**Vertical probe card for 300 mm wafers**

**Need**
- Wafer test floors need a vertical probe card that joins a tester to one chip at a time on an uncut wafer. The tester docks directly on its back.
- 100 cards a year.

**Chip** (mm from card centre)
- 128 pads. Row y 11.6: 24 at 0.8 pitch, centred.
- Other rows, at 0.4 pitch:
  - y 8.6: 10, 6 and 6 pads centred on x −4.4, 1.2 and 6.4
  - y 0.8: 8, 20 and 6 on x −8, 0 and 8.4
  - y −9: 48, centred
- 1.8 V at the pads at 4 A, through 16 supply and 16 ground pads; signals 50 Ω ±10%.
- 0.05 to 0.2 N per pad at 0.1 mm stroke.

**Tester dock** (from card centre and seat plane)
- Guide pins 15 across at x ±256.5; the card may arrive 1.5 mm aside and 1° askew.
- Four seats. M6 clamps: x −260, y ±158; x 260, y ±172. Key pins for 15 mm holes: x −251, y ±125; x 251, y ±139.
- Cam bars draw in eight rollers, 13 across and 9 wide: x ±64 and ±142, y ±246, 6.5 wafer-side.
- Spring pins, 1000 N in all: columns x −114.25, −159.95 and −205.65, rows every 36.5 from y −182.5 to 219. They touch 13 wafer-side.
- 20 mm free behind the seats.

**Limits**
- 620 × 620 mm; 20 kg, carried by one person; 250 N pull per hand.
- 15 to 85 °C, clean dry air.
- Tips 25 to 35 mm from the seat plane, level within 10 µm when docked.
- Nothing else within 0.3 mm of the wafer at full stroke.
- Single contacts replaceable; tips covered in storage with 3 mm clearance.

**Maker**
- A probe card firm with general machining, sheet metal, plastics and electronics assembly, and outside suppliers for boards, castings, mouldings, ceramics, springs and heat treatment.

## Design

Sizes are in mm. z runs from the frame's tester face towards the wafer.

## What the brief asks of the structure

- **Docking:** 1000 N of spring pins pushes on one side of the card only, so it tilts the head as well as lifting it.
- **Touchdown:** 128 contacts at up to 0.2 N give 26 N. This is small, but it must not disturb tip height.
- **Heat:** from 20 to 85 °C, stainless steel grows 0.58 over the 513 between guide pins (513 × 17.3e-6 × 65).
- **Carrying:** 250 N on one grip is more than the card's whole weight.

## Decisions

**1. A ribbed stainless frame behind a 480 × 480 × 5 board.** The pin fields reach y 219 and set the board's size. A board alone would bend under the pins.
- A solid steel plate 28 deep would weigh about 50 kg (474 × 482 × 28 × 7.9e-6), against a limit of 20.
- A ribbed aluminium frame would be lighter. But over the 457 between the outer screw columns it would outgrow the board by about 0.25 at 85 °C, taking the laminate at 15 ppm/K. Stainless 304 outgrows it by about 0.07. That mismatch bows the bolted pair and moves the head, so I accept the heavier metal.
- Windows 37 wide let the spring pins through. The ribs between them are 8.7 wide and take M4 threads. There are 104 board screws, in eight columns of 13.

**2. One round bush and one slotted bush.** Two round bores with 0.08 clearance would jam if the frame grew 0.58 and the tester stayed cool. The slot gives ±2.5 along the line between the pins.
- Both bores taper from 19, which gathers a 15 pin from 2 aside.
- The land is only 2 long, so the pin can tilt over 1.5° before it binds.
- The bushes are hardened 440C, because the pins rub there at every docking.

**3. Bowed needles.** Coil springs like those I use behind the head are 0.51 across and can't stand at 0.4 pitch.
- A straight 0.1 wire over the 5.5 between guides needs at least π² × 128 000 × 4.9e-6 / 5.5² = 0.2 N before it buckles. That already uses up the limit.
- A wire bent beforehand, with a bow of radius 7.2 and an offset of 2, starts to flex at once. I estimate 0.11 N at full stroke.
- The 0.02 point then presses with 0.11 / (π × 0.01²) = 350 MPa, to break the pad's oxide.
- A joggle just above the tip can't pass the lower guide hole, so the needle can't fall out.

**4. Guide plates of machinable ceramic.** They insulate, and they take 0.12 holes for a plated wire of 0.103. The spacer between them is stainless 430, which grows much as they do. A polyimide sheet keeps the needles upright when the upper plate is off, so single needles can be changed.

**5. A transformer and a spring interposer between needles and board.** The transformer leads pads at 0.4 out to lands at 1.0. Soldering it to the main board would save parts, but the transformer could then only be replaced by reheating a large board.
- 128 gold-plated springs are squeezed from 1.7 to 1.5. Each presses with about 48 000 × 0.1⁴ / (8 × 0.41³ × 9) × 0.2 = 0.19 N.
- Their solid length is about 1.1, so they don't bottom.
- A steel stop frame 1.5 thick fixes the squeeze and carries the needle force past the springs. An alumina plate backs the transformer.

**6. The head levels from the tester side.** The mounting ring is screwed through the board to a centre stiffener. Six screws pull the stiffener towards the frame and three push it away.
- The push screws stand on a 50 radius. Ten degrees on one lifts it 0.7 / 36 = 0.019, which tilts the needle field, up to 27 across, by 0.019 × 27 / 75 = 0.007.
- Shims under the ring could level it too, but each trial would mean taking the ring off.
- A single shim under the head corrects height only.

**7. Supply.** Sixteen needles share 4 A, so each carries 0.25 A. A sense pair lets the tester make up the voltage lost in springs and needles. It stands on two pads besides the 16 supply and 16 ground ones, so the buyer has yet to confirm that these two join the chip's supply and ground. If they don't, one supply and one ground needle must do the sensing, and the other 15 of each then carry 0.27 A. Signals run as striplines between ground planes.

**8. Handles.** Each is a bent lip of 2 mm stainless, 120 wide and reaching 37 out. A 250 N pull at its edge gives 250 × 36 / (96.5 × 2² / 6) = 140 MPa on average across the leg at its screw holes, under the 205 or so at which 304 yields. Beside the screws it is higher, and at 1.5 times the average it passes yield. That peak must be worked out before release and then pull-tested; if the leg takes a set, it needs thicker sheet.

**9. Tip cap.** Twelve fingers of antistatic polycarbonate grip the ring's rim (89.8 on 90) and stand on the board. The needles never touch the cap.

**10. A storage rest under the tabs.** The cap is a foot only 93 across under a card 557 wide. On the cap alone, 168 × 46 / (278 − 46) = 33 N at a grip's edge would tip the card's 17.1 kg onto a hand.
- The card lies tips down on a bent tray of 2 mm aluminium, which bears the frame at its four tabs. Tipping it there takes about 168 × 169 / (278 − 169) = 260 N.
- Tongues 10 wide stand in the 15 tab holes, so the card can't slide off. They can be seen through the holes as it comes down.
- The frame lies 40 above the bench. This leaves 36 under the grips for fingers, and the cap hangs 15 clear.
- The rest weighs 0.5 kg and stays on the bench, so it doesn't count in the card's weight.

## Making 100 a year

- **Frame:** milled from plate, which avoids a casting pattern. It is stress relieved between roughing and finishing, because cutting away most of the plate frees its inner stress. Seats, bores and outline share the last side.
- **Bushes, stiffener, ring, spacer:** turned, then milled or wire-cut where needed, and ground on working faces.
- **Handles, cover, shim, stop frame, holder sheet, storage rest:** laser-cut, one thickness each. Only the handles and the rest are bent.
- **Main board, transformer:** laminated, drilled, plated and etched.
- **Guide plates:** milled, lapped, then micro-drilled through thin floors.
- **Alumina plate:** punched as green tape, fired and lapped, so it has plain holes and no threads.
- **Spring carrier and cap:** milled from sheet and plate. A mould isn't worthwhile at this number.
- **Needles and springs:** bent and coiled from mill-hardened beryllium copper, then plated.
- **Bought:** cam followers, screws, dowels, circlips.

## Assembly

1. Fit bushes, key pin, frame dowels and circlips to the frame. Lay in the dowelled stiffener.
2. Screw on the board, then fit stiffener screws, level screws, followers and handles.
3. Load the springs into their carrier. Place carrier, stop frame, and the alumina plate with its soldered transformer. Screw the ring down over them.
4. Build the head: spacer, lower plate, holder sheet, needles, upper plate.
5. Pick the shim, mount the head and level it under docking load.
6. Fit the cover and the tip cap, then lay the card on its storage rest, tips down.

## Check against the brief

| Target | Verdict |
|---|---|
| 620 × 620 | Met: 557 × 556 over ears and handles |
| 20 kg | Met: 17.1 kg |
| 20 behind the seats | Met: 15 |
| Dock positions | Met: pins, seats, key holes, rollers and pin plane as given |
| 128 pads | Met: one needle at each given place |
| 1000 N of spring pins | To be tested |
| 1.5 aside, 1° askew | Met for tilt: 2 and over 1.5°. Open for a turn in the card's plane: 1° puts each bush 256.5 × sin 1° = 4.5 aside, past the taper's 2. The buyer must say whether that can happen; if so, the lead-in must gather 1.5 + 4.5 = 6 aside, which takes a mouth 27 across and so bushes wider than the present 24 |
| 250 N per hand | To be tested: 140 MPa on average, more beside the screws |
| Tips 25 to 35 from seats | Met: 29.4 |
| 0.3 clear of wafer | Met: 0.47 free, 0.37 at full stroke |
| 3 clearance under cap | Met: 3.6 |
| Single contacts replaceable | Met: upper plate off, the rest stay upright |
| 0.05 to 0.2 N per pad | To be tested: 0.11 estimated |
| Tips level within 10 µm | To be tested, after levelling |
| 50 Ω ±10% | To be tested |
| 1.8 V at the pads | To be tested: 0.16 V estimated loss, made up by the sense pair once the buyer confirms its pads |
| 15 to 85 °C | To be tested |

**Trade-offs I accept, and one open hazard**
- Docking tilts the tips by an estimated 6 µm, so levelling must be done under that load.
- The head moves an estimated 1.4 µm per kelvin, about 0.09 at 85 °C. The prober must set its height once the card is warm.
- The storage rest is a loose piece. A card set down on its cap anywhere else can still tip its 17.1 kg onto a hand. I don't accept this: the card needs feet of its own that fold clear of the wafer, or the buyer must agree to keep a rest wherever it is set down.
- Funnels in the upper guide plate stand only 0.08 apart, so that plate needs careful drilling.

design.py (build123d, millimetres) builds the pieces and their assembly, and ends with product, the parts list, where each made piece names the folder of its shop programs. Its other words: bodies: what moves as one, the first standing still; joins: how the copies of a body hold; joints: a tree, each at 0 in the pose drawn; holds_by: the pair that keeps a setting, or hand, or load; flexible: thin and springy; order: each copy with the way it comes from, and how far; show: about six seconds of the product at work; beside: lies by the product; bends: pressed aside as the other moves; part_of: the larger machine; yearly: how many are made in a year; spec: the ratings, loads, sizes and flows of such a product.

FILE: design.py
"""Vertical probe card for direct docking, wafer side up."""
from math import acos, cos, degrees, radians, sin

from build123d import *


def ring_of(radius, count, start=0):
    angles = [radians(start + 360 * k / count) for k in range(count)]
    return [(radius * cos(a), radius * sin(a)) for a in angles]


def four(x, y):
    return [(x, y), (-x, y), (-x, -y), (x, -y)]


def spaced(count, pitch, middle=0):
    return [middle + (k - (count - 1) / 2) * pitch for k in range(count)]


PITCH = {1.6: 0.35, 2: 0.4, 3: 0.5, 4: 0.7, 5: 0.8, 6: 1}
CLEAR = {1.6: 1.8, 2: 2.2, 3: 3.4, 4: 4.5}
COUNTERBORE = {2: (4.3, 0.6), 3: (6.5, 3.2), 4: (8, 4.5)}
SLIP, TIGHT = 0.02, 0.02  # a dowel's hole is reamed over where the piece comes off, and under where the dowel stays
GROWTH = 0.2  # the second hole of a loose piece is so much longer than wide

# Main board
BOARD, BOARD_CORNER = 480, 16
NOTCH_D = 6  # the two edge notches are left unplated
BOARD_T = 5
COLUMN_PITCH, ROW_PITCH = 45.7, 36.5
RIBS = [k * COLUMN_PITCH for k in (2, 3, 4, 5)]
BOARD_SCREWS = [(s * x, y) for s in (-1, 1) for x in RIBS for y in spaced(13, ROW_PITCH)]
SLOT_AT, SLOT, SLOT_RING = (36, -224), (28, 14), 0.8
TEST_HOLES = [(-51, 162), (-31, 162), (-70, 140), (-51, 140), (-51, 97), (-31, 97), (-70, 80),
              (-70, -76), (-47, -89), (-70, -120), (-70, -180), (-70, -200)]
TOOLING_HOLES, TOOLING_D, TOOLING_RING = four(RIBS[-1], 228)[1:], 3.05, 8.5
FRAME_DOWELS, FRAME_DOWEL, TOOLING_SLOT = TOOLING_HOLES[:2], (3, 12), 3.5  # they place the board; the first hole is a slot
PLATED_HOLES = [  # places, hole, ring
    (BOARD_SCREWS, CLEAR[4], 9), (TEST_HOLES, 5, 9), (four(236, 5 * ROW_PITCH), 4.3, 7), (TOOLING_HOLES[1:], TOOLING_D, TOOLING_RING),
    (four(33, 35) + [(-53.5, -154), (53.5, -154), (-28, -76), (12, -76)], 2.7, 4.5)]
FIDUCIALS = four(73, 160) + four(235.5, 213)

# Lands for the tester's spring pins: fields as (column, row), lands across and along, their pitches and size
FIELD_X = [-x - COLUMN_PITCH / 2 for x in RIBS[:-1]]
SIGNAL_FIELDS = ([(c, r) for r in (4, 3, -3, -4) for c in (1, 2)], (18, 19), (1.5, 1.5), (1.15, 1.15))
POWER_FIELDS = ([(1, -5), (2, -5)], (3, 10), (8, 2.8), (5, 2.4))
UTILITY_FIELDS = ([(0, 6), (1, 6), (2, 6)], (11, 11), (2, 2), (1.4, 1.4))
ANALOGUE_FIELDS = ([(1, 2), (2, 2), (0, -2), (1, -2), (2, -2)], (13, 14), (2, 2), (1.5, 1.5))
RELAY_FIELDS = ([(2, -1)], (6, 9), (4.5, 3.2), (2, 2))
SPARE_PADS = [  # for hand wiring: middle, pads across and along, their pitches
    ((-9, -181), (17, 2), (5.08, 5.08)), ((-12, -201), (18, 2), (5.08, 5.08)), ((-24.5, -213), (13, 2), (5.08, 5.08)),
    ((0, -154), (38, 4), (2.54, 2.54)), ((-8, -76), (13, 3), (2, 2.54)), ((-61, 24), (4, 3), (5.08, 4)),
    ((-61, -34), (4, 7), (5.08, 4)), ((-55, -124), (3, 4), (5.08, 5.08)), ((-57, 42), (13, 1), (2, 2)),
    ((53, -180), (13, 1), (2, 2)), ((51, -201), (15, 1), (2, 2)), ((13, 221), (8, 2), (5.08, 8)),
    ((30, -100), (38, 3), (2.54, 11)), ((-5, -124), (30, 2), (2.54, 12)), ((-13, -142), (39, 2), (2, 2)),
    ((-3, -58), (24, 3), (2.54, 4)), ((0, 55), (2, 3), (32, 4)), ((51, -2), (2, 5), (4, 5.08)), ((-54, -8), (3, 2), (5.08, 16))]
BULK_CAPS = [(x, -6) for x in spaced(8, 3.8)]  # their vias end under the insulating carrier, clear of the stop frame
SIGNAL_WAY = [(-45, 20), (-52, 20), (-81, 49), (-81, 120), (-89, 3.5 * ROW_PITCH), (-100, 3.5 * ROW_PITCH)]  # inner tracks
SENSE_WAY = [(FIELD_X[0], 4 * ROW_PITCH), (FIELD_X[0], 4.5 * ROW_PITCH), (-RIBS[1], 4.5 * ROW_PITCH)]  # on to a power field
MEMORY_AT = (-50, 206)  # on the tester side, fed from the tester's 3.3 V utility rail

# Frame. Tabs, bushes and followers meet the tester maker's own docking interface.
# Stainless grows nearly as the board does: the head moves 0.0014 a kelvin, and the spring pins tilt the tips by 0.006.
FRAME_T, FLANGE_T, THREAD_DEPTH, PILOT_DEPTH, EDGE_DEPTH = 28, 13, 9, 12, 15
FRAME_X, FRAME_Y, RAIL_X, RAIL_RAMP, SHOULDER_Y = 237, 241, 204, 10, 225
GRID = (466, 2 * SHOULDER_Y)  # the deep ribs under the flange
WINDOW_W, WINDOW_END, WINDOW_R, CROSS_Y, CROSS_W = 37, 233, 6.5, 2.5 * ROW_PITCH, 4  # 2 or more clear of the lands
BAY_W, BRIDGE_Y = 168, 66
BOSS_Y, NECK_Y, NECK_W, NECK_R, BAY_NECK_W = 220, 200, 26, 4, 112  # necks leave metal round the followers' studs
CROSS_NEAR, CROSS_FAR = spaced(2, CROSS_W, CROSS_Y)
WINDOWS = [(sorted({p for x in columns for p in four(x, (near + far) / 2)}), (width, far - near, radius))
           for columns, width, near, far, radius in (
               (FIELD_X, WINDOW_W, -CROSS_NEAR, CROSS_NEAR, WINDOW_R), (FIELD_X[::2], WINDOW_W, CROSS_FAR, WINDOW_END, WINDOW_R),
               (FIELD_X[1:2], WINDOW_W, CROSS_FAR, BOSS_Y, WINDOW_R), (FIELD_X[1:2], NECK_W, NECK_Y, WINDOW_END, NECK_R),
               ([0], BAY_W, BRIDGE_Y, BOSS_Y, WINDOW_R), ([0], BAY_NECK_W, NECK_Y, WINDOW_END, WINDOW_R))]
TAB_X, TAB_L, TAB_R, TAB_ROOT_R, TAB_HOLE_D = 270, 66, 4, 3.5, 15
TAB_Y = {1: 150, -1: 136}  # right and left differ, so that the dock's key pins enter the holes one way round only
TAB_HOLES = [(side * 251, s * (y - 11)) for side, y in TAB_Y.items() for s in (1, -1)]
TAB_THREADS = [(side * 260, s * (y + 22)) for side, y in TAB_Y.items() for s in (1, -1)]
EAR_X, EAR_R, EAR_ROOT_R = 256.5, 22, 19
EARS = ring_of(EAR_X, 2)
BUSH_FLANGE_D, GUIDE_PIN_D, BUSH_SLOT, BUSH_MOUTH, BUSH_CHAMFER = 28, 15, 20, (21, 2), 0.5
BUSH_BORE = GUIDE_PIN_D + 0.08  # runs on the tester's guide pin; pressing in closes it by 0.015
BUSH_LEAD_D, BUSH_LAND = 19, 2  # a long taper and a short land: the card may enter 1.5 degrees askew
BUSH_D, BUSH_FLANGE_T, BUSH_TIGHT, BUSH_SEAT_D, BUSH_END, RELIEF_W, MOUTH_R = 24, 3, 0.03, 28.4, 3.6, 1, 1
ROUND_BUSH = (BUSH_D + BUSH_TIGHT, FLANGE_T - BUSH_LAND)  # its seat, and where its land begins
SLOTTED_BUSH = (BUSH_D - SLIP, FLANGE_T - BUSH_MOUTH[1] - BUSH_LAND)  # pushed in by hand and turned to its key pin
CLIP_D, CLIP_SLOT, CLIP_Z = 22.9, 1.3, -0.7  # groove to DIN 471
CLIP_T, CLIP_W, CLIP_LUG, CLIP_GAP, CLIP_HOLE = 1.2, 3, 4.4, 4, 2
KEY_D, KEY_Y = 4, 15
KEY_L, KEY_PLAY = 12, 0.2
EDGE_Z = FRAME_T - FLANGE_T / 2
FOLLOWERS = four(64, FRAME_Y) + four(142, FRAME_Y)
ROLLER_D, ROLLER_W = 13, 9
ROLLER_BORE, ROLLER_PLAY, COLLAR_D, COLLAR_T = 7, 0.05, 9.7, 0.45
STUD_L, STUD_PLAIN, STUD_SEAT = 13, 5.5, 6  # size CF5; its plain shank sits in a reamed seat

# Handles and the cover over the components
HANDLE_W, HANDLE_REACH, HANDLE_R = 120, 37, 8
HANDLE_T, HANDLE_BEND_R, HANDLE_H, HANDLE_LEG_W = 2, 2, 17, 110
HANDLE_HOLES = spaced(3, 42)
HANDLE_SCREWS = [(x, y) for y in (FRAME_Y, -FRAME_Y) for x in HANDLE_HOLES]
COVER, COVER_T, COVER_R, REBATE = (191, 2 * WINDOW_END), 2, 5, (200, 4.5)
COVER_SCREWS = [p for row in (1.5, 5.5) for p in four(89, row * ROW_PITCH)]

# Centre stiffener and mounting ring
STIFFENER_D, STIFFENER_T, STIFFENER_BORE, STIFFENER_SEAT_D, BRIDGE_HOLE_D = 114, 10, 38, 114.5, 70
STIFFENER_SCREWS = ring_of(50, 6, 30)  # from the tester side, once the board has placed the stiffener
LEVEL_SCREWS, LEVEL_SCREW = ring_of(50, 3), (4, 12)  # each pushes between two of those; set under the docking load
RING_D, RING_CHAMFER, RECESS_D = 90, 1, 70
RECESS_DEPTH = 1
RING_SCREWS = ring_of(40, 6)
BOARD_DOWELS, BOARD_DOWEL, DOWEL_SOCKET = [(6, 39), (6, -39)], (3, 16), 3.3  # off centre, to key the ring
STACK_DOWELS, STACK_DOWEL = [(19, 16), (19, -13)], (2, 16)  # they place and key the carrier and the transformer
PLAIN_HOLES = [(RING_SCREWS, CLEAR[3]), (BOARD_DOWELS, BOARD_DOWEL[0] + 0.1), (STACK_DOWELS, CLEAR[2])]  # in the main board

# Interposer and space transformer
STACK, STACK_R, STACK_PLAY = 52, 6, 1
STOP_T, REINFORCER_T, TRANSFORMER_T = 1.5, 1.5, 1.2
TRANSFORMER, TRANSFORMER_R, RING_WINDOW = 44, 3.5, 45
CARRIER, CARRIER_R, CARRIER_T, STOP_WINDOW = 44, 3, 1.3, 44.3
SPRING_D, SPRING_WIRE, SPRING_COILS, SPRING_FREE = 0.51, 0.1, 9, 1.7
SPRING_HOLE, WAIST_D, WAIST_T = 0.55, 0.5, 0.06  # the waist nips the spring lightly: it is kept, and still finds its middle
VIA_D, VIA_LAND, REINFORCER_HOLE = 0.2, 0.8, 2.8
HEAD_CAPS = [(x, y) for x in spaced(6, 4) for y in (-20, 20)]  # on the transformer
HEAD_FIDUCIALS = four(14, 17)[1:]
LIP_Z = STOP_T + REINFORCER_T
SEAT_Z = LIP_Z + TRANSFORMER_T
RING_T = SEAT_Z + RECESS_DEPTH

# Needles: a tapered head, a knee, the bow, a joggle, a pointed tip
NEEDLE_D, NEEDLE_HEAD, KNEE_R, BOW_R, NEEDLE_TIP, OFFSET = 0.1, 0.83, 0.3, 7.2, 1.05, 2
POINT_D = 0.02  # it presses with 350 MPa, which breaks a pad's oxide
POINT_L = (NEEDLE_D - POINT_D) / 2
JOGGLE = 25
GUIDE_HOLE = 0.12  # 0.017 over the plated wire
OVERDRIVE, NEEDLE_NEWTONS = 0.1, 0.11  # at full overdrive the bow bears 460 MPa of its 930
BOW_ANGLE = degrees(acos(1 - (OFFSET - 2 * KNEE_R * (1 - cos(radians(JOGGLE)))) / (BOW_R + KNEE_R)))
NEEDLE_BENDS = [(KNEE_R, BOW_ANGLE), (BOW_R, -BOW_ANGLE), (KNEE_R, JOGGLE), (KNEE_R, -JOGGLE)]
NEEDLE_L = NEEDLE_HEAD + sum(r * sin(radians(abs(a))) for r, a in NEEDLE_BENDS) + NEEDLE_TIP
NEEDLE_PITCH = 0.4
LAND_PITCH, LAND_STEP = 1, 1.5
OPEN_ROW = (11.6, 24)  # y, needles at twice the pitch
CLOSE_ROWS = [(8.6, -4.4, 10), (8.6, 1.2, 6), (8.6, 6.4, 6), (0.8, -8, 8), (0.8, 0, 20), (0.8, 8.4, 6), (-9, 0, 48)]  # y, middle, needles
# Each needle's tip, and the side to which the transformer leads it
NEEDLES = [(x, OPEN_ROW[0], 1) for x in spaced(OPEN_ROW[1], 2 * NEEDLE_PITCH)] + [
    (x, y, (-1) ** k) for y, middle, count in CLOSE_ROWS for k, x in enumerate(spaced(count, NEEDLE_PITCH, middle))]
TIPS = [(x, y) for x, y, _ in NEEDLES]
HEADS = [(x, y - OFFSET) for x, y in TIPS]
LANDS = [(x * LAND_PITCH / (2 * NEEDLE_PITCH), y - OFFSET + side * LAND_STEP) for x, y, side in NEEDLES]
NETS = [{0: "GND", 3: "VDD"}.get(k % 8, f"CH{k + 1}") for k in range(len(NEEDLES))]
NETS[1:3] = "SENSE_LOW", "SENSE_HIGH"  # on supply pads: the tester makes up the 0.16 V lost in springs and needles
VOLTS, AMPS, NEEDLE_AMPS = 1.8, 4, 0.5

# Probe head. "Upper" and "lower" are as in use, with the tips down.
HEAD_D, HEAD_SCREW_ROOM, SIGHT_D = 68, 3.4, 1.5
PLATE_SCREWS, HEAD_SCREWS, SIGHT_HOLES = ring_of(30, 8, 22.5), ring_of(30, 4), ring_of(30, 4, 45)
UPPER_SCREWS, PLATE_DOWELS, HEAD_DOWELS = four(14.3, 14.3), ring_of(24, 2), [(30.5, -6), (-30.5, -6)]
DOWEL_D, PLATE_DOWEL_L, HEAD_DOWEL_L = 2, 6, 8
PLATE_DOWEL_DS = (2.5, DOWEL_D)  # unequal, to key the guide plates and the holder sheet
SHIM_T, SHIM_WINDOW, SHIM_HOLE = 0.2, (54, 54, 18), 2.6  # picked from 0.1 to 0.4 to suit the soldered transformer's height
SPACER_T, SPACER_RECESS_D, CHAMBER, CHAMBER_R = 4.5, 54, (23, 26), 3.5
LOWER_T, LOWER_FLOOR = 2, 0.65
UPPER_D, UPPER_W, UPPER_T, UPPER_FLOOR, UPPER_GAP = 53, 36, 1.8, 0.4, 0.15
FUNNEL_D = 0.32  # gathers a needle's head from 0.15 aside; the holder sheet keeps it within 0.09
GROOVE = (22, 2.4)  # room for the bows
LOWER_GROOVES = sorted({(0, y) for _, y in TIPS})
UPPER_GROOVES = sorted({(0, y) for _, y in HEADS})
FILM, FILM_T, FILM_SLOT, FILM_ROOM, FILM_FLOAT = (25, 28), 0.05, (1.22, 0.15), (25.6, 28.6), 0.1
FILM_EARS, FILM_EAR_ROOM = (53, 6), (53.6, 7)  # out to the plate dowels
FILM_Z = UPPER_GAP + UPPER_T - SHIM_T  # from the spacer's seat

CAP_H, CAP_DEPTH, CAP_WALL, CAP_AT = 20, 15, 1.5, (-420, -190)
CAP_BORE, CAP_FINGERS, CAP_SLIT = RING_D - 0.2, 12, (3, 13)  # the fingers hold with 20 N

# Storage rest: it bears the tabs high enough for fingers under the grips
REST_AT, REST_T, REST_H, REST_W = (0, 500), 2, 40, 344
REST_TONGUE, REST_DIP, REST_WINDOW = (10, 10, 3), (190, 25), (400, 244)

BOARD_TOP = FRAME_T + BOARD_T
HEAD_Z = BOARD_TOP + SEAT_Z
SPACER_Z = HEAD_Z + SHIM_T
FACE_Z = SPACER_Z + SPACER_T + LOWER_T


def frame_outline():
    """Corners as (x, y, radius), anticlockwise."""
    corners = []
    for side, y in TAB_Y.items():
        near, far = y - TAB_L / 2, y + TAB_L / 2
        quarter = [(EAR_X + EAR_R, EAR_R, EAR_R - 0.01), (FRAME_X, EAR_R, EAR_ROOT_R), (FRAME_X, near, TAB_ROOT_R), (TAB_X, near, TAB_R),
                   (TAB_X, far, TAB_R), (FRAME_X, far, TAB_ROOT_R), (FRAME_X, SHOULDER_Y, 0), (SHOULDER_Y, FRAME_X, 0),
                   (RAIL_X + RAIL_RAMP, FRAME_X, 0), (RAIL_X, FRAME_Y, 0)]
        half = [(u, -v, r) for u, v, r in reversed(quarter)] + quarter
        corners += [(side * u, side * v, r) for u, v, r in half]
    return corners


def at(places, z):
    return [Pos(x, y, z) for x, y in places]


def under(places, z):
    return [p * Rot(180, 0, 0) for p in at(places, z)]


def dowel_holes(places, *sizes, rotation=0):
    """A round hole, and a slot that points at it."""
    with BuildSketch() as holes:
        with Locations(places[0]):
            Circle((sizes[0] + SLIP) / 2)
        with Locations(places[1]):
            SlotCenterToCenter(GROWTH, sizes[-1] + SLIP, rotation)
    return holes.sketch


def on_edge(places, out=0):
    """Places on the frame's front and back faces, with z pointing outward."""
    return [Pos(x, y, EDGE_Z) * Rot(-90 if y > 0 else 90, 0, 0) * Pos(0, 0, out) for x, y in places]


def make_frame():
    with BuildPart() as frame:
        with BuildSketch(Plane.XY.offset(FRAME_T)):
            with BuildLine():
                FilletPolyline([(x, y) for x, y, _ in frame_outline()], radius=[r for *_, r in frame_outline()], close=True)
            make_face()
        extrude(amount=-FLANGE_T)
        with BuildSketch():
            Rectangle(*GRID)
        extrude(amount=FRAME_T - FLANGE_T)
        with BuildSketch():
            for places, size in WINDOWS:
                with Locations(places):
                    RectangleRounded(*size)
        extrude(amount=FRAME_T, mode=Mode.SUBTRACT)
        with BuildSketch():
            Rectangle(REBATE[0], GRID[1])
        extrude(amount=REBATE[1], mode=Mode.SUBTRACT)
        with Locations((0, 0, FRAME_T)):
            CounterBoreHole(BRIDGE_HOLE_D / 2, STIFFENER_SEAT_D / 2, STIFFENER_T)
        with Locations(at(EARS, FRAME_T)):
            CounterBoreHole(BUSH_D / 2, BUSH_SEAT_D / 2, BUSH_FLANGE_T)
        with Locations((-EAR_X, 0, FRAME_T - BUSH_FLANGE_T)):
            CounterSinkHole(BUSH_D / 2, BUSH_D / 2 + BUSH_CHAMFER, counter_sink_angle=90)
        for places, d in ((TAB_HOLES, TAB_HOLE_D), (TAB_THREADS, 6), ([(EAR_X, KEY_Y)], KEY_D - TIGHT),
                          (FRAME_DOWELS, FRAME_DOWEL[0] - TIGHT), (LEVEL_SCREWS, LEVEL_SCREW[0])):
            with Locations(places):
                Hole(d / 2)
        with Locations(under(STIFFENER_SCREWS, REBATE[1])):
            CounterBoreHole(CLEAR[4] / 2, COUNTERBORE[4][0] / 2, COUNTERBORE[4][1])
        with Locations(at(BOARD_SCREWS, FRAME_T) + under(COVER_SCREWS, REBATE[1])):
            Hole(4 / 2, THREAD_DEPTH)
            Hole((4 - PITCH[4]) / 2, PILOT_DEPTH)
        for places, d in ((HANDLE_SCREWS, 4), (FOLLOWERS, 5)):
            with Locations(on_edge(places)):
                Hole(d / 2, EDGE_DEPTH)
                Hole((d - PITCH[d]) / 2, EDGE_DEPTH + 2)
    return frame.part


def make_main_board():
    with BuildPart() as board:
        with BuildSketch() as outline:
            Rectangle(BOARD, BOARD)
            chamfer(outline.vertices(), BOARD_CORNER)
            with Locations(SLOT_AT):
                SlotOverall(*SLOT, mode=Mode.SUBTRACT)
            with Locations(TOOLING_HOLES[0]):
                SlotOverall(TOOLING_SLOT, TOOLING_D, 90, mode=Mode.SUBTRACT)
        extrude(amount=BOARD_T)
        for places, d, *_ in PLATED_HOLES + PLAIN_HOLES + [(ring_of(BOARD / 2, 2, 90), NOTCH_D)]:
            with Locations(places):
                Hole(d / 2)
    return board.part


def make_bush(seat_d, land_z):
    seat_r = seat_d / 2
    with BuildPart() as bush:
        with BuildSketch(Plane.XY.offset(-BUSH_END)):
            Circle(seat_r)
        extrude(amount=BUSH_END + FLANGE_T)
        with BuildSketch(Plane.XY.offset(FLANGE_T)):
            Circle(BUSH_FLANGE_D / 2)
        extrude(amount=-BUSH_FLANGE_T)
        Hole(BUSH_BORE / 2)
        chamfer(bush.edges().group_by(Axis.Z)[0], BUSH_CHAMFER)
        with BuildSketch(Plane.XZ):
            with Locations((seat_r + RELIEF_W / 2, FLANGE_T - BUSH_FLANGE_T - RELIEF_W / 2)):
                SlotCenterToCenter(RELIEF_W, RELIEF_W)
            with Locations((seat_r, CLIP_Z)):
                Rectangle(seat_d - CLIP_D, CLIP_SLOT)
            Polygon((0, -BUSH_END), (BUSH_LEAD_D / 2, -BUSH_END), (BUSH_BORE / 2, land_z), (0, land_z), align=None)
        revolve(mode=Mode.SUBTRACT)
    return bush.part


def make_round_bush():
    return make_bush(*ROUND_BUSH)


def make_slotted_bush():
    """The slot lets the frame grow; the notch takes the key pin."""
    with BuildPart() as bush:
        add(make_bush(*SLOTTED_BUSH))
        with Locations((0, 0, FLANGE_T)):
            Hole(BUSH_MOUTH[0] / 2, BUSH_MOUTH[1])
        fillet(bush.edges(Select.LAST).filter_by(GeomType.CIRCLE).group_by(SortBy.RADIUS)[-1].sort_by(Axis.Z)[0], MOUTH_R)
        with BuildSketch():
            SlotOverall(BUSH_SLOT, BUSH_BORE)
            with Locations((0, KEY_Y)):
                Circle((KEY_D + KEY_PLAY) / 2)
        extrude(amount=FLANGE_T, both=True, mode=Mode.SUBTRACT)
    return bush.part


def make_handle():
    """The leg stands on the origin, against the frame; the grip points along +y."""
    with BuildPart() as handle:
        with BuildSketch(Plane.YZ) as section:
            inner = HANDLE_H - HANDLE_T
            Polygon((0, 0), (HANDLE_T, 0), (HANDLE_T, inner), (HANDLE_REACH, inner), (HANDLE_REACH, HANDLE_H), (0, HANDLE_H), align=None)
            fillet(section.vertices().sort_by_distance((HANDLE_T, inner, 0))[0], HANDLE_BEND_R)
            fillet(section.vertices().sort_by_distance((0, HANDLE_H, 0))[0], HANDLE_BEND_R + HANDLE_T)
        extrude(amount=HANDLE_W / 2, both=True)
        fillet(handle.edges().filter_by(Axis.Z).group_by(Axis.Y)[-1], HANDLE_R)
        with BuildSketch(Plane.XZ):
            with Locations((0, FLANGE_T / 2)):
                Rectangle(HANDLE_W, FLANGE_T)
                Rectangle(HANDLE_LEG_W, FLANGE_T, mode=Mode.SUBTRACT)
            with Locations([(x, FLANGE_T / 2) for x in HANDLE_HOLES]):
                Circle(CLEAR[4] / 2)
        extrude(amount=-HANDLE_T, mode=Mode.SUBTRACT)
    return handle.part


def make_plate(size, radius, thickness, *holes):
    with BuildPart() as plate:
        with BuildSketch():
            RectangleRounded(*size, radius)
        extrude(amount=thickness)
        for places, d in holes:
            with Locations(places):
                Hole(d / 2)
    return plate.part


def make_cover():
    return make_plate(COVER, COVER_R, COVER_T, (COVER_SCREWS, CLEAR[4]))


def make_interposer_carrier():
    with BuildPart() as carrier:
        add(make_plate((CARRIER, CARRIER), CARRIER_R, CARRIER_T, (LANDS, WAIST_D)))
        with Locations(at(LANDS, CARRIER_T) + under(LANDS, 0)):
            Hole(SPRING_HOLE / 2, (CARRIER_T - WAIST_T) / 2)
        extrude(dowel_holes(STACK_DOWELS, STACK_DOWEL[0], rotation=90), CARRIER_T, mode=Mode.SUBTRACT)
    return carrier.part


def make_reinforcing_plate(thickness=REINFORCER_T):
    # Each small hole is a via; its metal plug and its gold lands on both faces are not drawn
    return make_plate((STACK, STACK), STACK_R, thickness, (LANDS, VIA_D), (STACK_DOWELS, REINFORCER_HOLE))


def make_space_transformer():
    with BuildPart() as transformer:
        add(make_plate((TRANSFORMER, TRANSFORMER), TRANSFORMER_R, TRANSFORMER_T))
        extrude(dowel_holes(STACK_DOWELS, STACK_DOWEL[0], rotation=90), TRANSFORMER_T, mode=Mode.SUBTRACT)
    return transformer.part


def make_stop_frame():
    with BuildPart() as stop:
        with BuildSketch():
            RectangleRounded(STACK, STACK, STACK_R)
            RectangleRounded(STOP_WINDOW, STOP_WINDOW, CARRIER_R, mode=Mode.SUBTRACT)
        extrude(amount=STOP_T)
    return stop.part


def make_centre_stiffener():
    with BuildPart() as stiffener:
        with BuildSketch():
            Circle(STIFFENER_D / 2)
            Circle(STIFFENER_BORE / 2, mode=Mode.SUBTRACT)
        extrude(amount=STIFFENER_T)
        for places, d in ((STIFFENER_SCREWS, 4), (RING_SCREWS, 3), (BOARD_DOWELS, BOARD_DOWEL[0] - TIGHT), (STACK_DOWELS, STACK_DOWEL[0] - TIGHT)):
            with Locations(places):
                Hole(d / 2)
    return stiffener.part


def make_mounting_ring():
    """It seats on the board, and the lip round its window holds the reinforcing plate down on the stop frame."""
    with BuildPart() as ring:
        with BuildSketch():
            Circle(RING_D / 2)
        extrude(amount=RING_T)
        chamfer(ring.edges().sort_by(Axis.Z)[-1], RING_CHAMFER)
        with Locations((0, 0, RING_T)):
            Hole(RECESS_D / 2, RECESS_DEPTH)
        with BuildSketch():
            RectangleRounded(STACK + STACK_PLAY, STACK + STACK_PLAY, STACK_R - 1)
        extrude(amount=LIP_Z, mode=Mode.SUBTRACT)
        with BuildSketch():
            RectangleRounded(RING_WINDOW, RING_WINDOW, TRANSFORMER_R)
        extrude(amount=RING_T, mode=Mode.SUBTRACT)
        with Locations(at(RING_SCREWS, RING_T)):
            CounterBoreHole(CLEAR[3] / 2, COUNTERBORE[3][0] / 2, COUNTERBORE[3][1])
        for places, d in ((HEAD_SCREWS, 1.6), (HEAD_DOWELS, DOWEL_D - TIGHT)):
            with Locations(places):
                Hole(d / 2)
        extrude(dowel_holes(BOARD_DOWELS, BOARD_DOWEL[0], rotation=90), DOWEL_SOCKET, mode=Mode.SUBTRACT)
    return ring.part


def make_contact_spring():
    with BuildPart() as spring:
        with BuildSketch():
            Circle(SPRING_D / 2)
            Circle(SPRING_D / 2 - SPRING_WIRE, mode=Mode.SUBTRACT)
        extrude(amount=STOP_T)
    return spring.part


def make_head_shim():
    with BuildPart() as shim:
        with BuildSketch():
            Circle(HEAD_D / 2)
            RectangleRounded(*SHIM_WINDOW, mode=Mode.SUBTRACT)
        extrude(amount=SHIM_T)
        with Locations(HEAD_SCREWS + HEAD_DOWELS):
            Hole(SHIM_HOLE / 2)
    return shim.part


def make_head_spacer():
    with BuildPart() as spacer:
        with BuildSketch():
            Circle(HEAD_D / 2)
            RectangleRounded(*CHAMBER, CHAMBER_R, mode=Mode.SUBTRACT)
        extrude(amount=SPACER_T)
        Hole(SPACER_RECESS_D / 2, FILM_Z)
        with BuildSketch():
            RectangleRounded(*FILM_ROOM, CHAMBER_R)
            SlotOverall(*FILM_EAR_ROOM)
        extrude(amount=FILM_Z + FILM_FLOAT, mode=Mode.SUBTRACT)
        for places, d in ((PLATE_SCREWS + UPPER_SCREWS, 2), (HEAD_SCREWS, CLEAR[1.6]), *zip(PLATE_DOWELS, [d - TIGHT for d in PLATE_DOWEL_DS])):
            with Locations(places):
                Hole(d / 2)
        extrude(dowel_holes(HEAD_DOWELS, DOWEL_D), SPACER_T, mode=Mode.SUBTRACT)
    return spacer.part


def make_lower_guide_plate():
    with BuildPart() as plate:
        with BuildSketch():
            Circle(HEAD_D / 2)
        extrude(amount=LOWER_T)
        with BuildSketch():
            with Locations(LOWER_GROOVES):
                SlotOverall(*GROOVE)
        extrude(amount=LOWER_T - LOWER_FLOOR, mode=Mode.SUBTRACT)
        with Locations(at(PLATE_SCREWS, LOWER_T)):
            CounterBoreHole(CLEAR[2] / 2, COUNTERBORE[2][0] / 2, COUNTERBORE[2][1])
        for places, d in ((HEAD_SCREWS, HEAD_SCREW_ROOM), (UPPER_SCREWS + HEAD_DOWELS, CLEAR[2]), (SIGHT_HOLES, SIGHT_D), (TIPS, GUIDE_HOLE)):
            with Locations(places):
                Hole(d / 2)
        extrude(dowel_holes(PLATE_DOWELS, *PLATE_DOWEL_DS), LOWER_T, mode=Mode.SUBTRACT)
    return plate.part


def make_upper_guide_plate():
    with BuildPart() as plate:
        with BuildSketch():
            Circle(UPPER_D / 2)
            Rectangle(HEAD_D, UPPER_W, mode=Mode.INTERSECT)
        extrude(amount=UPPER_T)
        with BuildSketch(Plane.XY.offset(UPPER_FLOOR)):
            with Locations(UPPER_GROOVES):
                SlotOverall(*GROOVE)
        extrude(amount=UPPER_T, mode=Mode.SUBTRACT)
        with Locations(under(UPPER_SCREWS, 0)):
            CounterBoreHole(CLEAR[2] / 2, COUNTERBORE[2][0] / 2, COUNTERBORE[2][1])
        with Locations(at(HEADS, UPPER_FLOOR)):
            CounterSinkHole(GUIDE_HOLE / 2, FUNNEL_D / 2, counter_sink_angle=90)
        extrude(dowel_holes(PLATE_DOWELS, *PLATE_DOWEL_DS), UPPER_T, mode=Mode.SUBTRACT)
    return plate.part


def make_holder_sheet():
    """It sits on the plate dowels; its slots keep each bow in its own plane, and each head under its hole."""
    with BuildPart() as sheet:
        with BuildSketch():
            RectangleRounded(*FILM, CHAMBER_R)
            SlotOverall(*FILM_EARS)
            add(dowel_holes(PLATE_DOWELS, *PLATE_DOWEL_DS), mode=Mode.SUBTRACT)
            with Locations([(x, y - FILM_SLOT[0] / 2) for x, y in TIPS]):
                SlotCenterToCenter(*FILM_SLOT, rotation=90, mode=Mode.SUBTRACT)
        extrude(amount=FILM_T)
    return sheet.part


def make_needle():
    with BuildPart() as needle:
        with BuildLine():
            run = Line((0, 0), (NEEDLE_HEAD, 0))
            for radius, angle in NEEDLE_BENDS:
                run = JernArc(run @ 1, run % 1, radius, angle)
            Line(run @ 1, (NEEDLE_L, OFFSET))
        with BuildSketch(Plane.YZ):
            Circle(NEEDLE_D / 2)
        sweep()
        chamfer(needle.faces().filter_by(GeomType.PLANE).edges(), POINT_L)
    return needle.part


def make_tip_cap():
    """Open side up. Its fingers grip the ring's rim and stand on the board, so that it bears the card clear of the tips."""
    with BuildPart() as cap:
        with BuildSketch():
            Circle(CAP_BORE / 2 + CAP_WALL)
        extrude(amount=CAP_H)
        with Locations((0, 0, CAP_H)):
            Hole(CAP_BORE / 2, CAP_DEPTH)
        with BuildSketch(Plane.XY.offset(CAP_H)):
            with PolarLocations(CAP_BORE / 2, CAP_FINGERS):
                Rectangle(4 * CAP_WALL, CAP_SLIT[0])
        extrude(amount=-CAP_SLIT[1], mode=Mode.SUBTRACT)
    return cap.part


def make_storage_rest():
    """The card lies on it tips down. Its tongues enter the tab holes, and its walls dip to clear the bushes."""
    inner, outer = [TAB_HOLES[0][0] + k * REST_T / 2 for k in (-1, 1)]
    tongue_w, tongue_h, tongue_r = REST_TONGUE
    with BuildPart() as rest:
        with BuildSketch(Plane.XZ) as section:
            Polygon((-outer, 0), (outer, 0), (outer, REST_H), (inner, REST_H), (inner, REST_T),
                    (-inner, REST_T), (-inner, REST_H), (-outer, REST_H), align=None)
            fillet(section.vertices().group_by(Axis.Y)[1], HANDLE_BEND_R)
            fillet(section.vertices().group_by(Axis.Y)[0], HANDLE_BEND_R + REST_T)
        extrude(amount=REST_W / 2, both=True)
        with BuildSketch(Plane.XY.offset(REST_H)):
            with Locations(TAB_HOLES):
                Rectangle(REST_T, tongue_w)
        extrude(amount=tongue_h)
        fillet(rest.edges().filter_by(Axis.X).group_by(Axis.Z)[-1], tongue_r)
        with BuildSketch(Plane.XY.offset(REST_H)):
            Rectangle(2 * TAB_X, REST_DIP[0])
        extrude(amount=-REST_DIP[1], mode=Mode.SUBTRACT)
        with BuildSketch():
            RectangleRounded(*REST_WINDOW, HANDLE_R)
        extrude(amount=REST_T, mode=Mode.SUBTRACT)
    return rest.part


def make_follower_stud():
    end = COLLAR_T + ROLLER_W + 2 * ROLLER_PLAY
    with BuildPart() as stud:
        for d, z, length in ((5, -STUD_L, STUD_L), (COLLAR_D, 0, COLLAR_T), (ROLLER_BORE - ROLLER_PLAY, 0, end), (COLLAR_D, end, COLLAR_T)):
            with BuildSketch(Plane.XY.offset(z)):
                Circle(d / 2)
            extrude(amount=length)
        with BuildSketch(stud.faces().sort_by(Axis.Z)[-1]):
            RegularPolygon(1.5, 6, major_radius=False)
        extrude(amount=-3, mode=Mode.SUBTRACT)
    return stud.part


def make_follower_roller():
    with BuildPart() as roller:
        with BuildSketch():
            Circle(ROLLER_D / 2)
        extrude(amount=ROLLER_W)
        chamfer(roller.edges().filter_by(GeomType.CIRCLE), 0.5)
        Hole(ROLLER_BORE / 2)
    return roller.part


def make_screw(d, length, head_d, head_h, key, button=False):
    crown = (0.7 * key, head_h)
    with BuildPart() as screw:
        with BuildSketch(Plane.XZ):
            with BuildLine():
                Polyline(crown, (0, head_h), (0, -length), (d / 2, -length), (d / 2, 0), (head_d / 2, 0))
                if button:
                    RadiusArc(crown, (head_d / 2, 0), 0.55 * head_d)
                else:
                    Polyline(crown, (head_d / 2, head_h), (head_d / 2, 0))
            make_face()
        revolve()
        with BuildSketch(Plane.XY.offset(head_h)):
            RegularPolygon(key / 2, 6, major_radius=False)
        extrude(amount=-0.6 * key, mode=Mode.SUBTRACT)
    return screw.part


def make_level_screw():
    d, length = LEVEL_SCREW
    with BuildPart() as screw:
        with BuildSketch():
            Circle(d / 2)
        extrude(amount=-length)
        chamfer(screw.edges().sort_by(Axis.Z)[0], d / 8)
        with BuildSketch():
            RegularPolygon(d / 4, 6, major_radius=False)
        extrude(amount=-d / 2, mode=Mode.SUBTRACT)
    return screw.part


def make_circlip():
    inner = CLIP_D / 2
    with BuildPart() as clip:
        with BuildSketch():
            with Locations((0, 0.2 * CLIP_W)):
                Circle(inner + 0.8 * CLIP_W)
            with Locations((0, -inner)):
                Rectangle(3 * CLIP_GAP, 3 * CLIP_LUG)
                Rectangle(CLIP_GAP, 3 * CLIP_LUG, mode=Mode.SUBTRACT)
            Circle(inner + CLIP_LUG, mode=Mode.INTERSECT)
            Circle(inner, mode=Mode.SUBTRACT)
        extrude(amount=CLIP_T / 2, both=True)
        with Locations([(x, -inner - CLIP_HOLE) for x in (-CLIP_GAP, CLIP_GAP)]):
            Hole(CLIP_HOLE / 2)
    return clip.part


def make_dowel(d, length):
    with BuildPart() as dowel:
        with BuildSketch():
            Circle(d / 2)
        extrude(amount=length)
        chamfer(dowel.edges().filter_by(GeomType.CIRCLE), d / 10)
    return dowel.part


if __name__ == "__main__":
    needle, spring, handle = make_needle(), make_contact_spring(), make_handle()
    stud, roller = make_follower_stud(), make_follower_roller()
    board_screw, short_screw = make_screw(4, 12, 7.6, 2.2, 2.5, button=True), make_screw(4, 8, 7.6, 2.2, 2.5, button=True)
    stiffener_screw, ring_screw, head_screw = make_screw(4, 16, 7, 4, 3), make_screw(3, 12, 5.5, 3, 2.5), make_screw(1.6, 8, 3, 1.6, 1.5)
    plate_screw = make_screw(2, 4, 4, 0.5, 1.3)
    board_dowel, head_dowel = make_dowel(*BOARD_DOWEL), make_dowel(DOWEL_D, HEAD_DOWEL_L)
    large_at, small_at = at(PLATE_DOWELS, (HEAD_Z + UPPER_GAP + FACE_Z - PLATE_DOWEL_L) / 2)
    assembly = Compound(children=[
        Location((0, 0, 0)) * make_frame(),  # Frame-1
        Location((-EAR_X, 0, FRAME_T - FLANGE_T)) * make_round_bush(),  # Round bush-1
        Location((EAR_X, 0, FRAME_T - FLANGE_T)) * make_slotted_bush(),  # Slotted bush-1
        *[p * make_circlip() for p in at(EARS, FRAME_T - FLANGE_T + CLIP_Z)],  # Bush circlip
        Location((EAR_X, KEY_Y, FRAME_T - KEY_L)) * make_dowel(KEY_D, KEY_L),  # Key pin-1
        *[p * stud for p in on_edge(FOLLOWERS)],  # Follower stud
        *[p * roller for p in on_edge(FOLLOWERS, COLLAR_T + ROLLER_PLAY)],  # Follower roller
        *[Rot(0, 0, a) * Pos(0, FRAME_Y, FRAME_T - FLANGE_T) * handle for a in (0, 180)],  # Handle
        *[p * short_screw for p in on_edge(HANDLE_SCREWS, HANDLE_T)],  # Handle screw
        Location((0, 0, REBATE[1] - COVER_T)) * make_cover(),  # Cover-1
        *[p * short_screw for p in under(COVER_SCREWS, REBATE[1] - COVER_T)],  # Cover screw
        Location((0, 0, FRAME_T - STIFFENER_T)) * make_centre_stiffener(),  # Centre stiffener-1
        *[p * stiffener_screw for p in under(STIFFENER_SCREWS, REBATE[1] + COUNTERBORE[4][1])],  # Stiffener screw
        *[p * board_dowel for p in at(BOARD_DOWELS, BOARD_TOP + DOWEL_SOCKET - 1 - BOARD_DOWEL[1])],  # Board dowel
        *[p * make_dowel(*STACK_DOWEL) for p in at(STACK_DOWELS, HEAD_Z - STACK_DOWEL[1])],  # Stack dowel
        *[p * make_level_screw() for p in under(LEVEL_SCREWS, FRAME_T - STIFFENER_T - LEVEL_SCREW[1])],  # Level screw
        *[p * make_dowel(*FRAME_DOWEL) for p in at(FRAME_DOWELS, BOARD_TOP - 1 - FRAME_DOWEL[1])],  # Frame dowel
        Location((0, 0, FRAME_T)) * make_main_board(),  # Main board-1
        *[p * board_screw for p in at(BOARD_SCREWS, BOARD_TOP)],  # Board screw
        Location((0, 0, BOARD_TOP)) * make_stop_frame(),  # Stop frame-1
        Location((0, 0, BOARD_TOP)) * make_interposer_carrier(),  # Interposer carrier-1
        *[p * spring for p in at(LANDS, BOARD_TOP)],  # Contact spring
        Location((0, 0, BOARD_TOP + STOP_T)) * make_reinforcing_plate(),  # Reinforcing plate-1
        Location((0, 0, BOARD_TOP + LIP_Z)) * make_space_transformer(),  # Space transformer-1
        Location((0, 0, BOARD_TOP)) * make_mounting_ring(),  # Mounting ring-1
        *[p * ring_screw for p in at(RING_SCREWS, BOARD_TOP + RING_T - COUNTERBORE[3][1])],  # Ring screw
        *[p * head_dowel for p in at(HEAD_DOWELS, HEAD_Z - HEAD_DOWEL_L / 2)],  # Head dowel
        Location((0, 0, HEAD_Z)) * make_head_shim(),  # Head shim-1
        Location((0, 0, SPACER_Z)) * make_head_spacer(),  # Head spacer-1
        Location((0, 0, HEAD_Z + UPPER_GAP)) * make_upper_guide_plate(),  # Upper guide plate-1
        Location((0, 0, SPACER_Z + FILM_Z)) * make_holder_sheet(),  # Holder sheet-1
        Location((0, 0, SPACER_Z + SPACER_T)) * make_lower_guide_plate(),  # Lower guide plate-1
        *[p * Rot(0, -90, 0) * needle for p in at(HEADS, HEAD_Z)],  # Needle
        large_at * make_dowel(PLATE_DOWEL_DS[0], PLATE_DOWEL_L),  # Large plate dowel-1
        small_at * make_dowel(PLATE_DOWEL_DS[1], PLATE_DOWEL_L),  # Plate dowel-1
        *[p * plate_screw for p in at(PLATE_SCREWS, FACE_Z - COUNTERBORE[2][1])],  # Lower plate screw
        *[p * plate_screw for p in under(UPPER_SCREWS, HEAD_Z + UPPER_GAP + COUNTERBORE[2][1])],  # Upper plate screw
        *[p * head_screw for p in at(HEAD_SCREWS, SPACER_Z + SPACER_T)],  # Head screw
        Location((*CAP_AT, 0)) * make_tip_cap(),  # Tip cap-1
        Location((*REST_AT, 0)) * make_storage_rest(),  # Storage rest-1
    ])


def copies(name, places, side=0):
    """The names of a pattern's copies; with a side, only those at the back (1) or front (-1)."""
    return [f"{name}-{k}" for k, place in enumerate(places, 1) if side * place[1] >= 0]


def put(names, way=(0, 0, 1), travel=30):
    return {"put": names, "from": way, "travel": travel}


def bought_dowel(d, length, grams):
    return {"bought": f"hardened dowel pin {d} m6 x {length}, steel, ISO 8734", "material": "hardened steel, 60 HRC", "finish": "ground steel", "grams": grams}


BELOW = (0, 0, -1)
FOLLOWER = {"bought": "cam follower CF5, 13 x 9, stud M5, sealed", "material": "bearing steel 100Cr6", "finish": "blackened steel"}
PLATE_SCREW = {"bought": "ultra-low head socket screw M2x4", "material": "stainless steel 304", "finish": "stainless steel",
               "threads": [{"male": True, "d": 2, "pitch": PITCH[2], "from": [0, 0, 0], "to": [0, 0, -4]}]}
ROLLERS = copies("roller", FOLLOWERS)
STIFFENER_PINS = copies("Board dowel", BOARD_DOWELS) + copies("Stack dowel", STACK_DOWELS)
SPACER_PINS = ["Large plate dowel-1", "Plate dowel-1"]

product = {
    "name": "Vertical probe card",
    "yearly": 100,
    "part_of": "wafer prober and chip tester",
    "pieces": {
        "Frame": {"folder": "frame", "material": "stainless steel 304", "finish": "stainless steel"},
        "Main board": {"folder": "main_board", "material": "FR4", "finish": "#2f7655 plastic"},
        "Round bush": {"folder": "round_bush", "material": "stainless steel 440C", "finish": "stainless steel"},
        "Slotted bush": {"folder": "slotted_bush", "material": "stainless steel 440C", "finish": "stainless steel"},
        "Handle": {"folder": "handle", "material": "stainless steel 304", "finish": "stainless steel"},
        "Cover": {"folder": "cover", "material": "aluminium 5052-H32", "finish": "black anodised"},
        "Centre stiffener": {"folder": "centre_stiffener", "material": "stainless steel 303", "finish": "stainless steel"},
        "Mounting ring": {"folder": "mounting_ring", "material": "stainless steel 303", "finish": "stainless steel"},
        "Stop frame": {"folder": "stop_frame", "material": "stainless steel 304", "finish": "stainless steel"},
        "Interposer carrier": {"folder": "interposer_carrier", "material": "polyimide", "finish": "#8a5a22 plastic"},
        "Contact spring": {"folder": "contact_spring", "material": "beryllium copper", "finish": "gold"},  # mill-hardened
        "Reinforcing plate": {"folder": "reinforcing_plate", "material": "ceramic Al2O3", "finish": "#d8d4cc ceramic"},
        "Space transformer": {"folder": "space_transformer", "material": "FR4", "finish": "#2f7655 plastic"},  # a build-up laminate
        "Head shim": {"folder": "head_shim", "material": "stainless steel 304", "finish": "stainless steel"},
        "Head spacer": {"folder": "head_spacer", "material": "stainless steel 430", "finish": "steel"},  # grows as the guide plates do
        "Upper guide plate": {"folder": "upper_guide_plate", "material": "ceramic machinable", "finish": "white ceramic"},
        "Lower guide plate": {"folder": "lower_guide_plate", "material": "ceramic machinable", "finish": "white ceramic"},
        "Holder sheet": {"folder": "holder_sheet", "material": "polyimide film", "finish": "#c8821e plastic"},
        "Needle": {"folder": "needle", "material": "beryllium copper", "finish": "gold", "flexible": True},  # mill-hardened
        "Tip cap": {"folder": "tip_cap", "material": "PC ESD", "finish": "clear"},
        "Storage rest": {"folder": "storage_rest", "material": "aluminium 5052-H32", "finish": "black anodised"},
        # The studs are set with thread locker, which no join names
        "Follower stud": {**FOLLOWER, "grams": 4, "threads": [{"male": True, "d": 5, "pitch": PITCH[5], "from": [0, 0, -STUD_PLAIN], "to": [0, 0, -STUD_L]}]},
        "Follower roller": {**FOLLOWER, "grams": 6},
        "Board screw": {"bought": "ISO7380 M4x12", "finish": "stainless steel"},
        "Handle screw": {"bought": "ISO7380 M4x8", "finish": "stainless steel"},
        "Cover screw": {"bought": "ISO7380 M4x8", "finish": "stainless steel"},
        "Stiffener screw": {"bought": "ISO4762 M4x16", "finish": "stainless steel"},
        "Level screw": {"bought": "ISO4026 M4x12", "finish": "blackened steel"},
        "Ring screw": {"bought": "ISO4762 M3x12", "finish": "stainless steel"},
        "Head screw": {"bought": "ISO4762 M1.6x8", "finish": "blackened steel"},
        "Lower plate screw": PLATE_SCREW,
        "Upper plate screw": PLATE_SCREW,
        "Bush circlip": {"bought": "shaft circlip DIN 471 24 x 1.2, groove 22.9 x 1.3", "material": "spring steel",
                         "finish": "blackened steel", "grams": 1.8, "flexible": True},  # sprung open to go on
        "Key pin": {**bought_dowel(KEY_D, KEY_L, 1.2), "finish": "blackened steel"},
        "Board dowel": bought_dowel(*BOARD_DOWEL, 0.9),
        "Frame dowel": bought_dowel(*FRAME_DOWEL, 0.7),
        "Stack dowel": bought_dowel(*STACK_DOWEL, 0.4),
        "Large plate dowel": bought_dowel(PLATE_DOWEL_DS[0], PLATE_DOWEL_L, 0.23),
        "Head dowel": bought_dowel(DOWEL_D, HEAD_DOWEL_L, 0.2),
        "Plate dowel": bought_dowel(DOWEL_D, PLATE_DOWEL_L, 0.15),
    },
    "bodies": {"card": ["Frame-1"], "needles": copies("Needle", TIPS), **{name: [f"Follower {name}"] for name in ROLLERS}},
    "joins": [
        *[[name, "Frame-1", "press"] for name in ("Round bush-1", "Key pin-1", *copies("Frame dowel", FRAME_DOWELS))],
        *[[name, "Centre stiffener-1", "press"] for name in STIFFENER_PINS],
        *[[name, "Mounting ring-1", "press"] for name in copies("Head dowel", HEAD_DOWELS)],
        *[[name, "Head spacer-1", "press"] for name in SPACER_PINS],
        ["Space transformer-1", "Reinforcing plate-1", "solder"],  # at the lands, then underfilled; neither layer is drawn
    ],
    "joints": [
        # Only the tips slide, each by itself: the wafer pushes, the bow returns, and the prober's setting ends the stroke
        {"name": "overdrive", "type": "slide", "on": "card", "moves": "needles", "at": [0, 0, FACE_Z], "axis": BELOW,
         "range": [0, OVERDRIVE], "holds_by": "load"},
        *[{"name": name, "type": "hinge", "on": "card", "moves": name, "at": [x, y, EDGE_Z], "axis": [0, 1, 0]}
          for name, (x, y) in zip(ROLLERS, FOLLOWERS)],
    ],
    "bends": [[name, "Space transformer-1"] for name in copies("Needle", TIPS)],  # the head stays on its pad and the bow gives
    "order": [
        {"put": ["Frame-1"]},
        put(["Round bush-1", "Slotted bush-1"]),
        put(["Key pin-1", *copies("Frame dowel", FRAME_DOWELS)]),
        put(copies("Bush circlip", EARS), BELOW),
        {"group": "stiffener", "steps": [{"put": ["Centre stiffener-1"]}, put(STIFFENER_PINS)]},
        put(["@stiffener"]),
        put(["Main board-1"]),
        put(copies("Board screw", BOARD_SCREWS)),
        put(copies("Stiffener screw", STIFFENER_SCREWS), BELOW),
        put(copies("Level screw", LEVEL_SCREWS), BELOW),
        *[put(names, (0, side, 0)) for side, handle_copy in ((1, "Handle-1"), (-1, "Handle-2")) for names in (
            copies("Follower stud", FOLLOWERS, side) + copies("Follower roller", FOLLOWERS, side),
            [handle_copy], copies("Handle screw", HANDLE_SCREWS, side))],
        {"group": "interposer", "steps": [{"put": ["Interposer carrier-1"]}, put(copies("Contact spring", LANDS), travel=5)]},
        put(["@interposer"]),
        put(["Stop frame-1"]),
        {"group": "transformer", "steps": [{"put": ["Reinforcing plate-1"]}, put(["Space transformer-1"])]},
        put(["@transformer"]),
        {"group": "ring", "steps": [{"put": ["Mounting ring-1"]}, put(copies("Head dowel", HEAD_DOWELS))]},
        put(["@ring"]),
        put(copies("Ring screw", RING_SCREWS)),
        put(["Head shim-1"]),
        {"group": "head", "steps": [
            {"put": ["Head spacer-1"]},
            put(SPACER_PINS),
            put(["Lower guide plate-1"]),
            put(copies("Lower plate screw", PLATE_SCREWS)),
            put(["Holder sheet-1"], BELOW),
            *[put(copies("Needle", TIPS)[k::2], BELOW, 8) for k in (0, 1)],  # loaded one by one
            put(["Upper guide plate-1"], BELOW),
            put(copies("Upper plate screw", UPPER_SCREWS), BELOW)]},
        put(["@head"]),
        put(copies("Head screw", HEAD_SCREWS)),
        put(["Cover-1"], BELOW),  # once the head is levelled
        put(copies("Cover screw", COVER_SCREWS), BELOW),
        put(["Tip cap-1"]),
        put(["Storage rest-1"]),
    ],
    "beside": ["Tip cap-1", "Storage rest-1"],
    "show": [{"move": {name: 360 for name in ROLLERS}, "seconds": 2},
             *[{"move": {"overdrive": stroke}, "seconds": 1} for stroke in (OVERDRIVE, 0, OVERDRIVE, 0)]],
    "spec": {
        "size": [2 * (EAR_X + EAR_R), 2 * (FRAME_Y + HANDLE_REACH), HEAD_Z + NEEDLE_L], "grams": 17100,
        "wafer": 300, "range_c": [15, 85], "volts": VOLTS, "watts": VOLTS * AMPS,  # the chip's watts; the card loses 0.7
        "mates": [["Round bush-1", "tester guide pin 15"], ["Slotted bush-1", "tester guide pin 15"],
                  ["Frame-1", "docking seats, with a screw clamping each tab"], ["Frame-1", "dock's key pins in the tab holes"],
                  ["Follower roller-1", "docking cam"], ["Main board-1", "tester spring pins"], ["Needle-1", "chip pads"]],
        "loads": [{"on": "Main board-1", "newtons": 1000, "way": [0, 0, 1], "at": [FIELD_X[1], 0, FRAME_T]},  # spring pins on all fields
                  {"on": "Space transformer-1", "newtons": NEEDLE_NEWTONS * len(TIPS), "way": BELOW},  # the needles
                  {"on": "Handle-1", "newtons": 250, "way": [0, 0, 1]}],  # a hand's full pull
    },
}
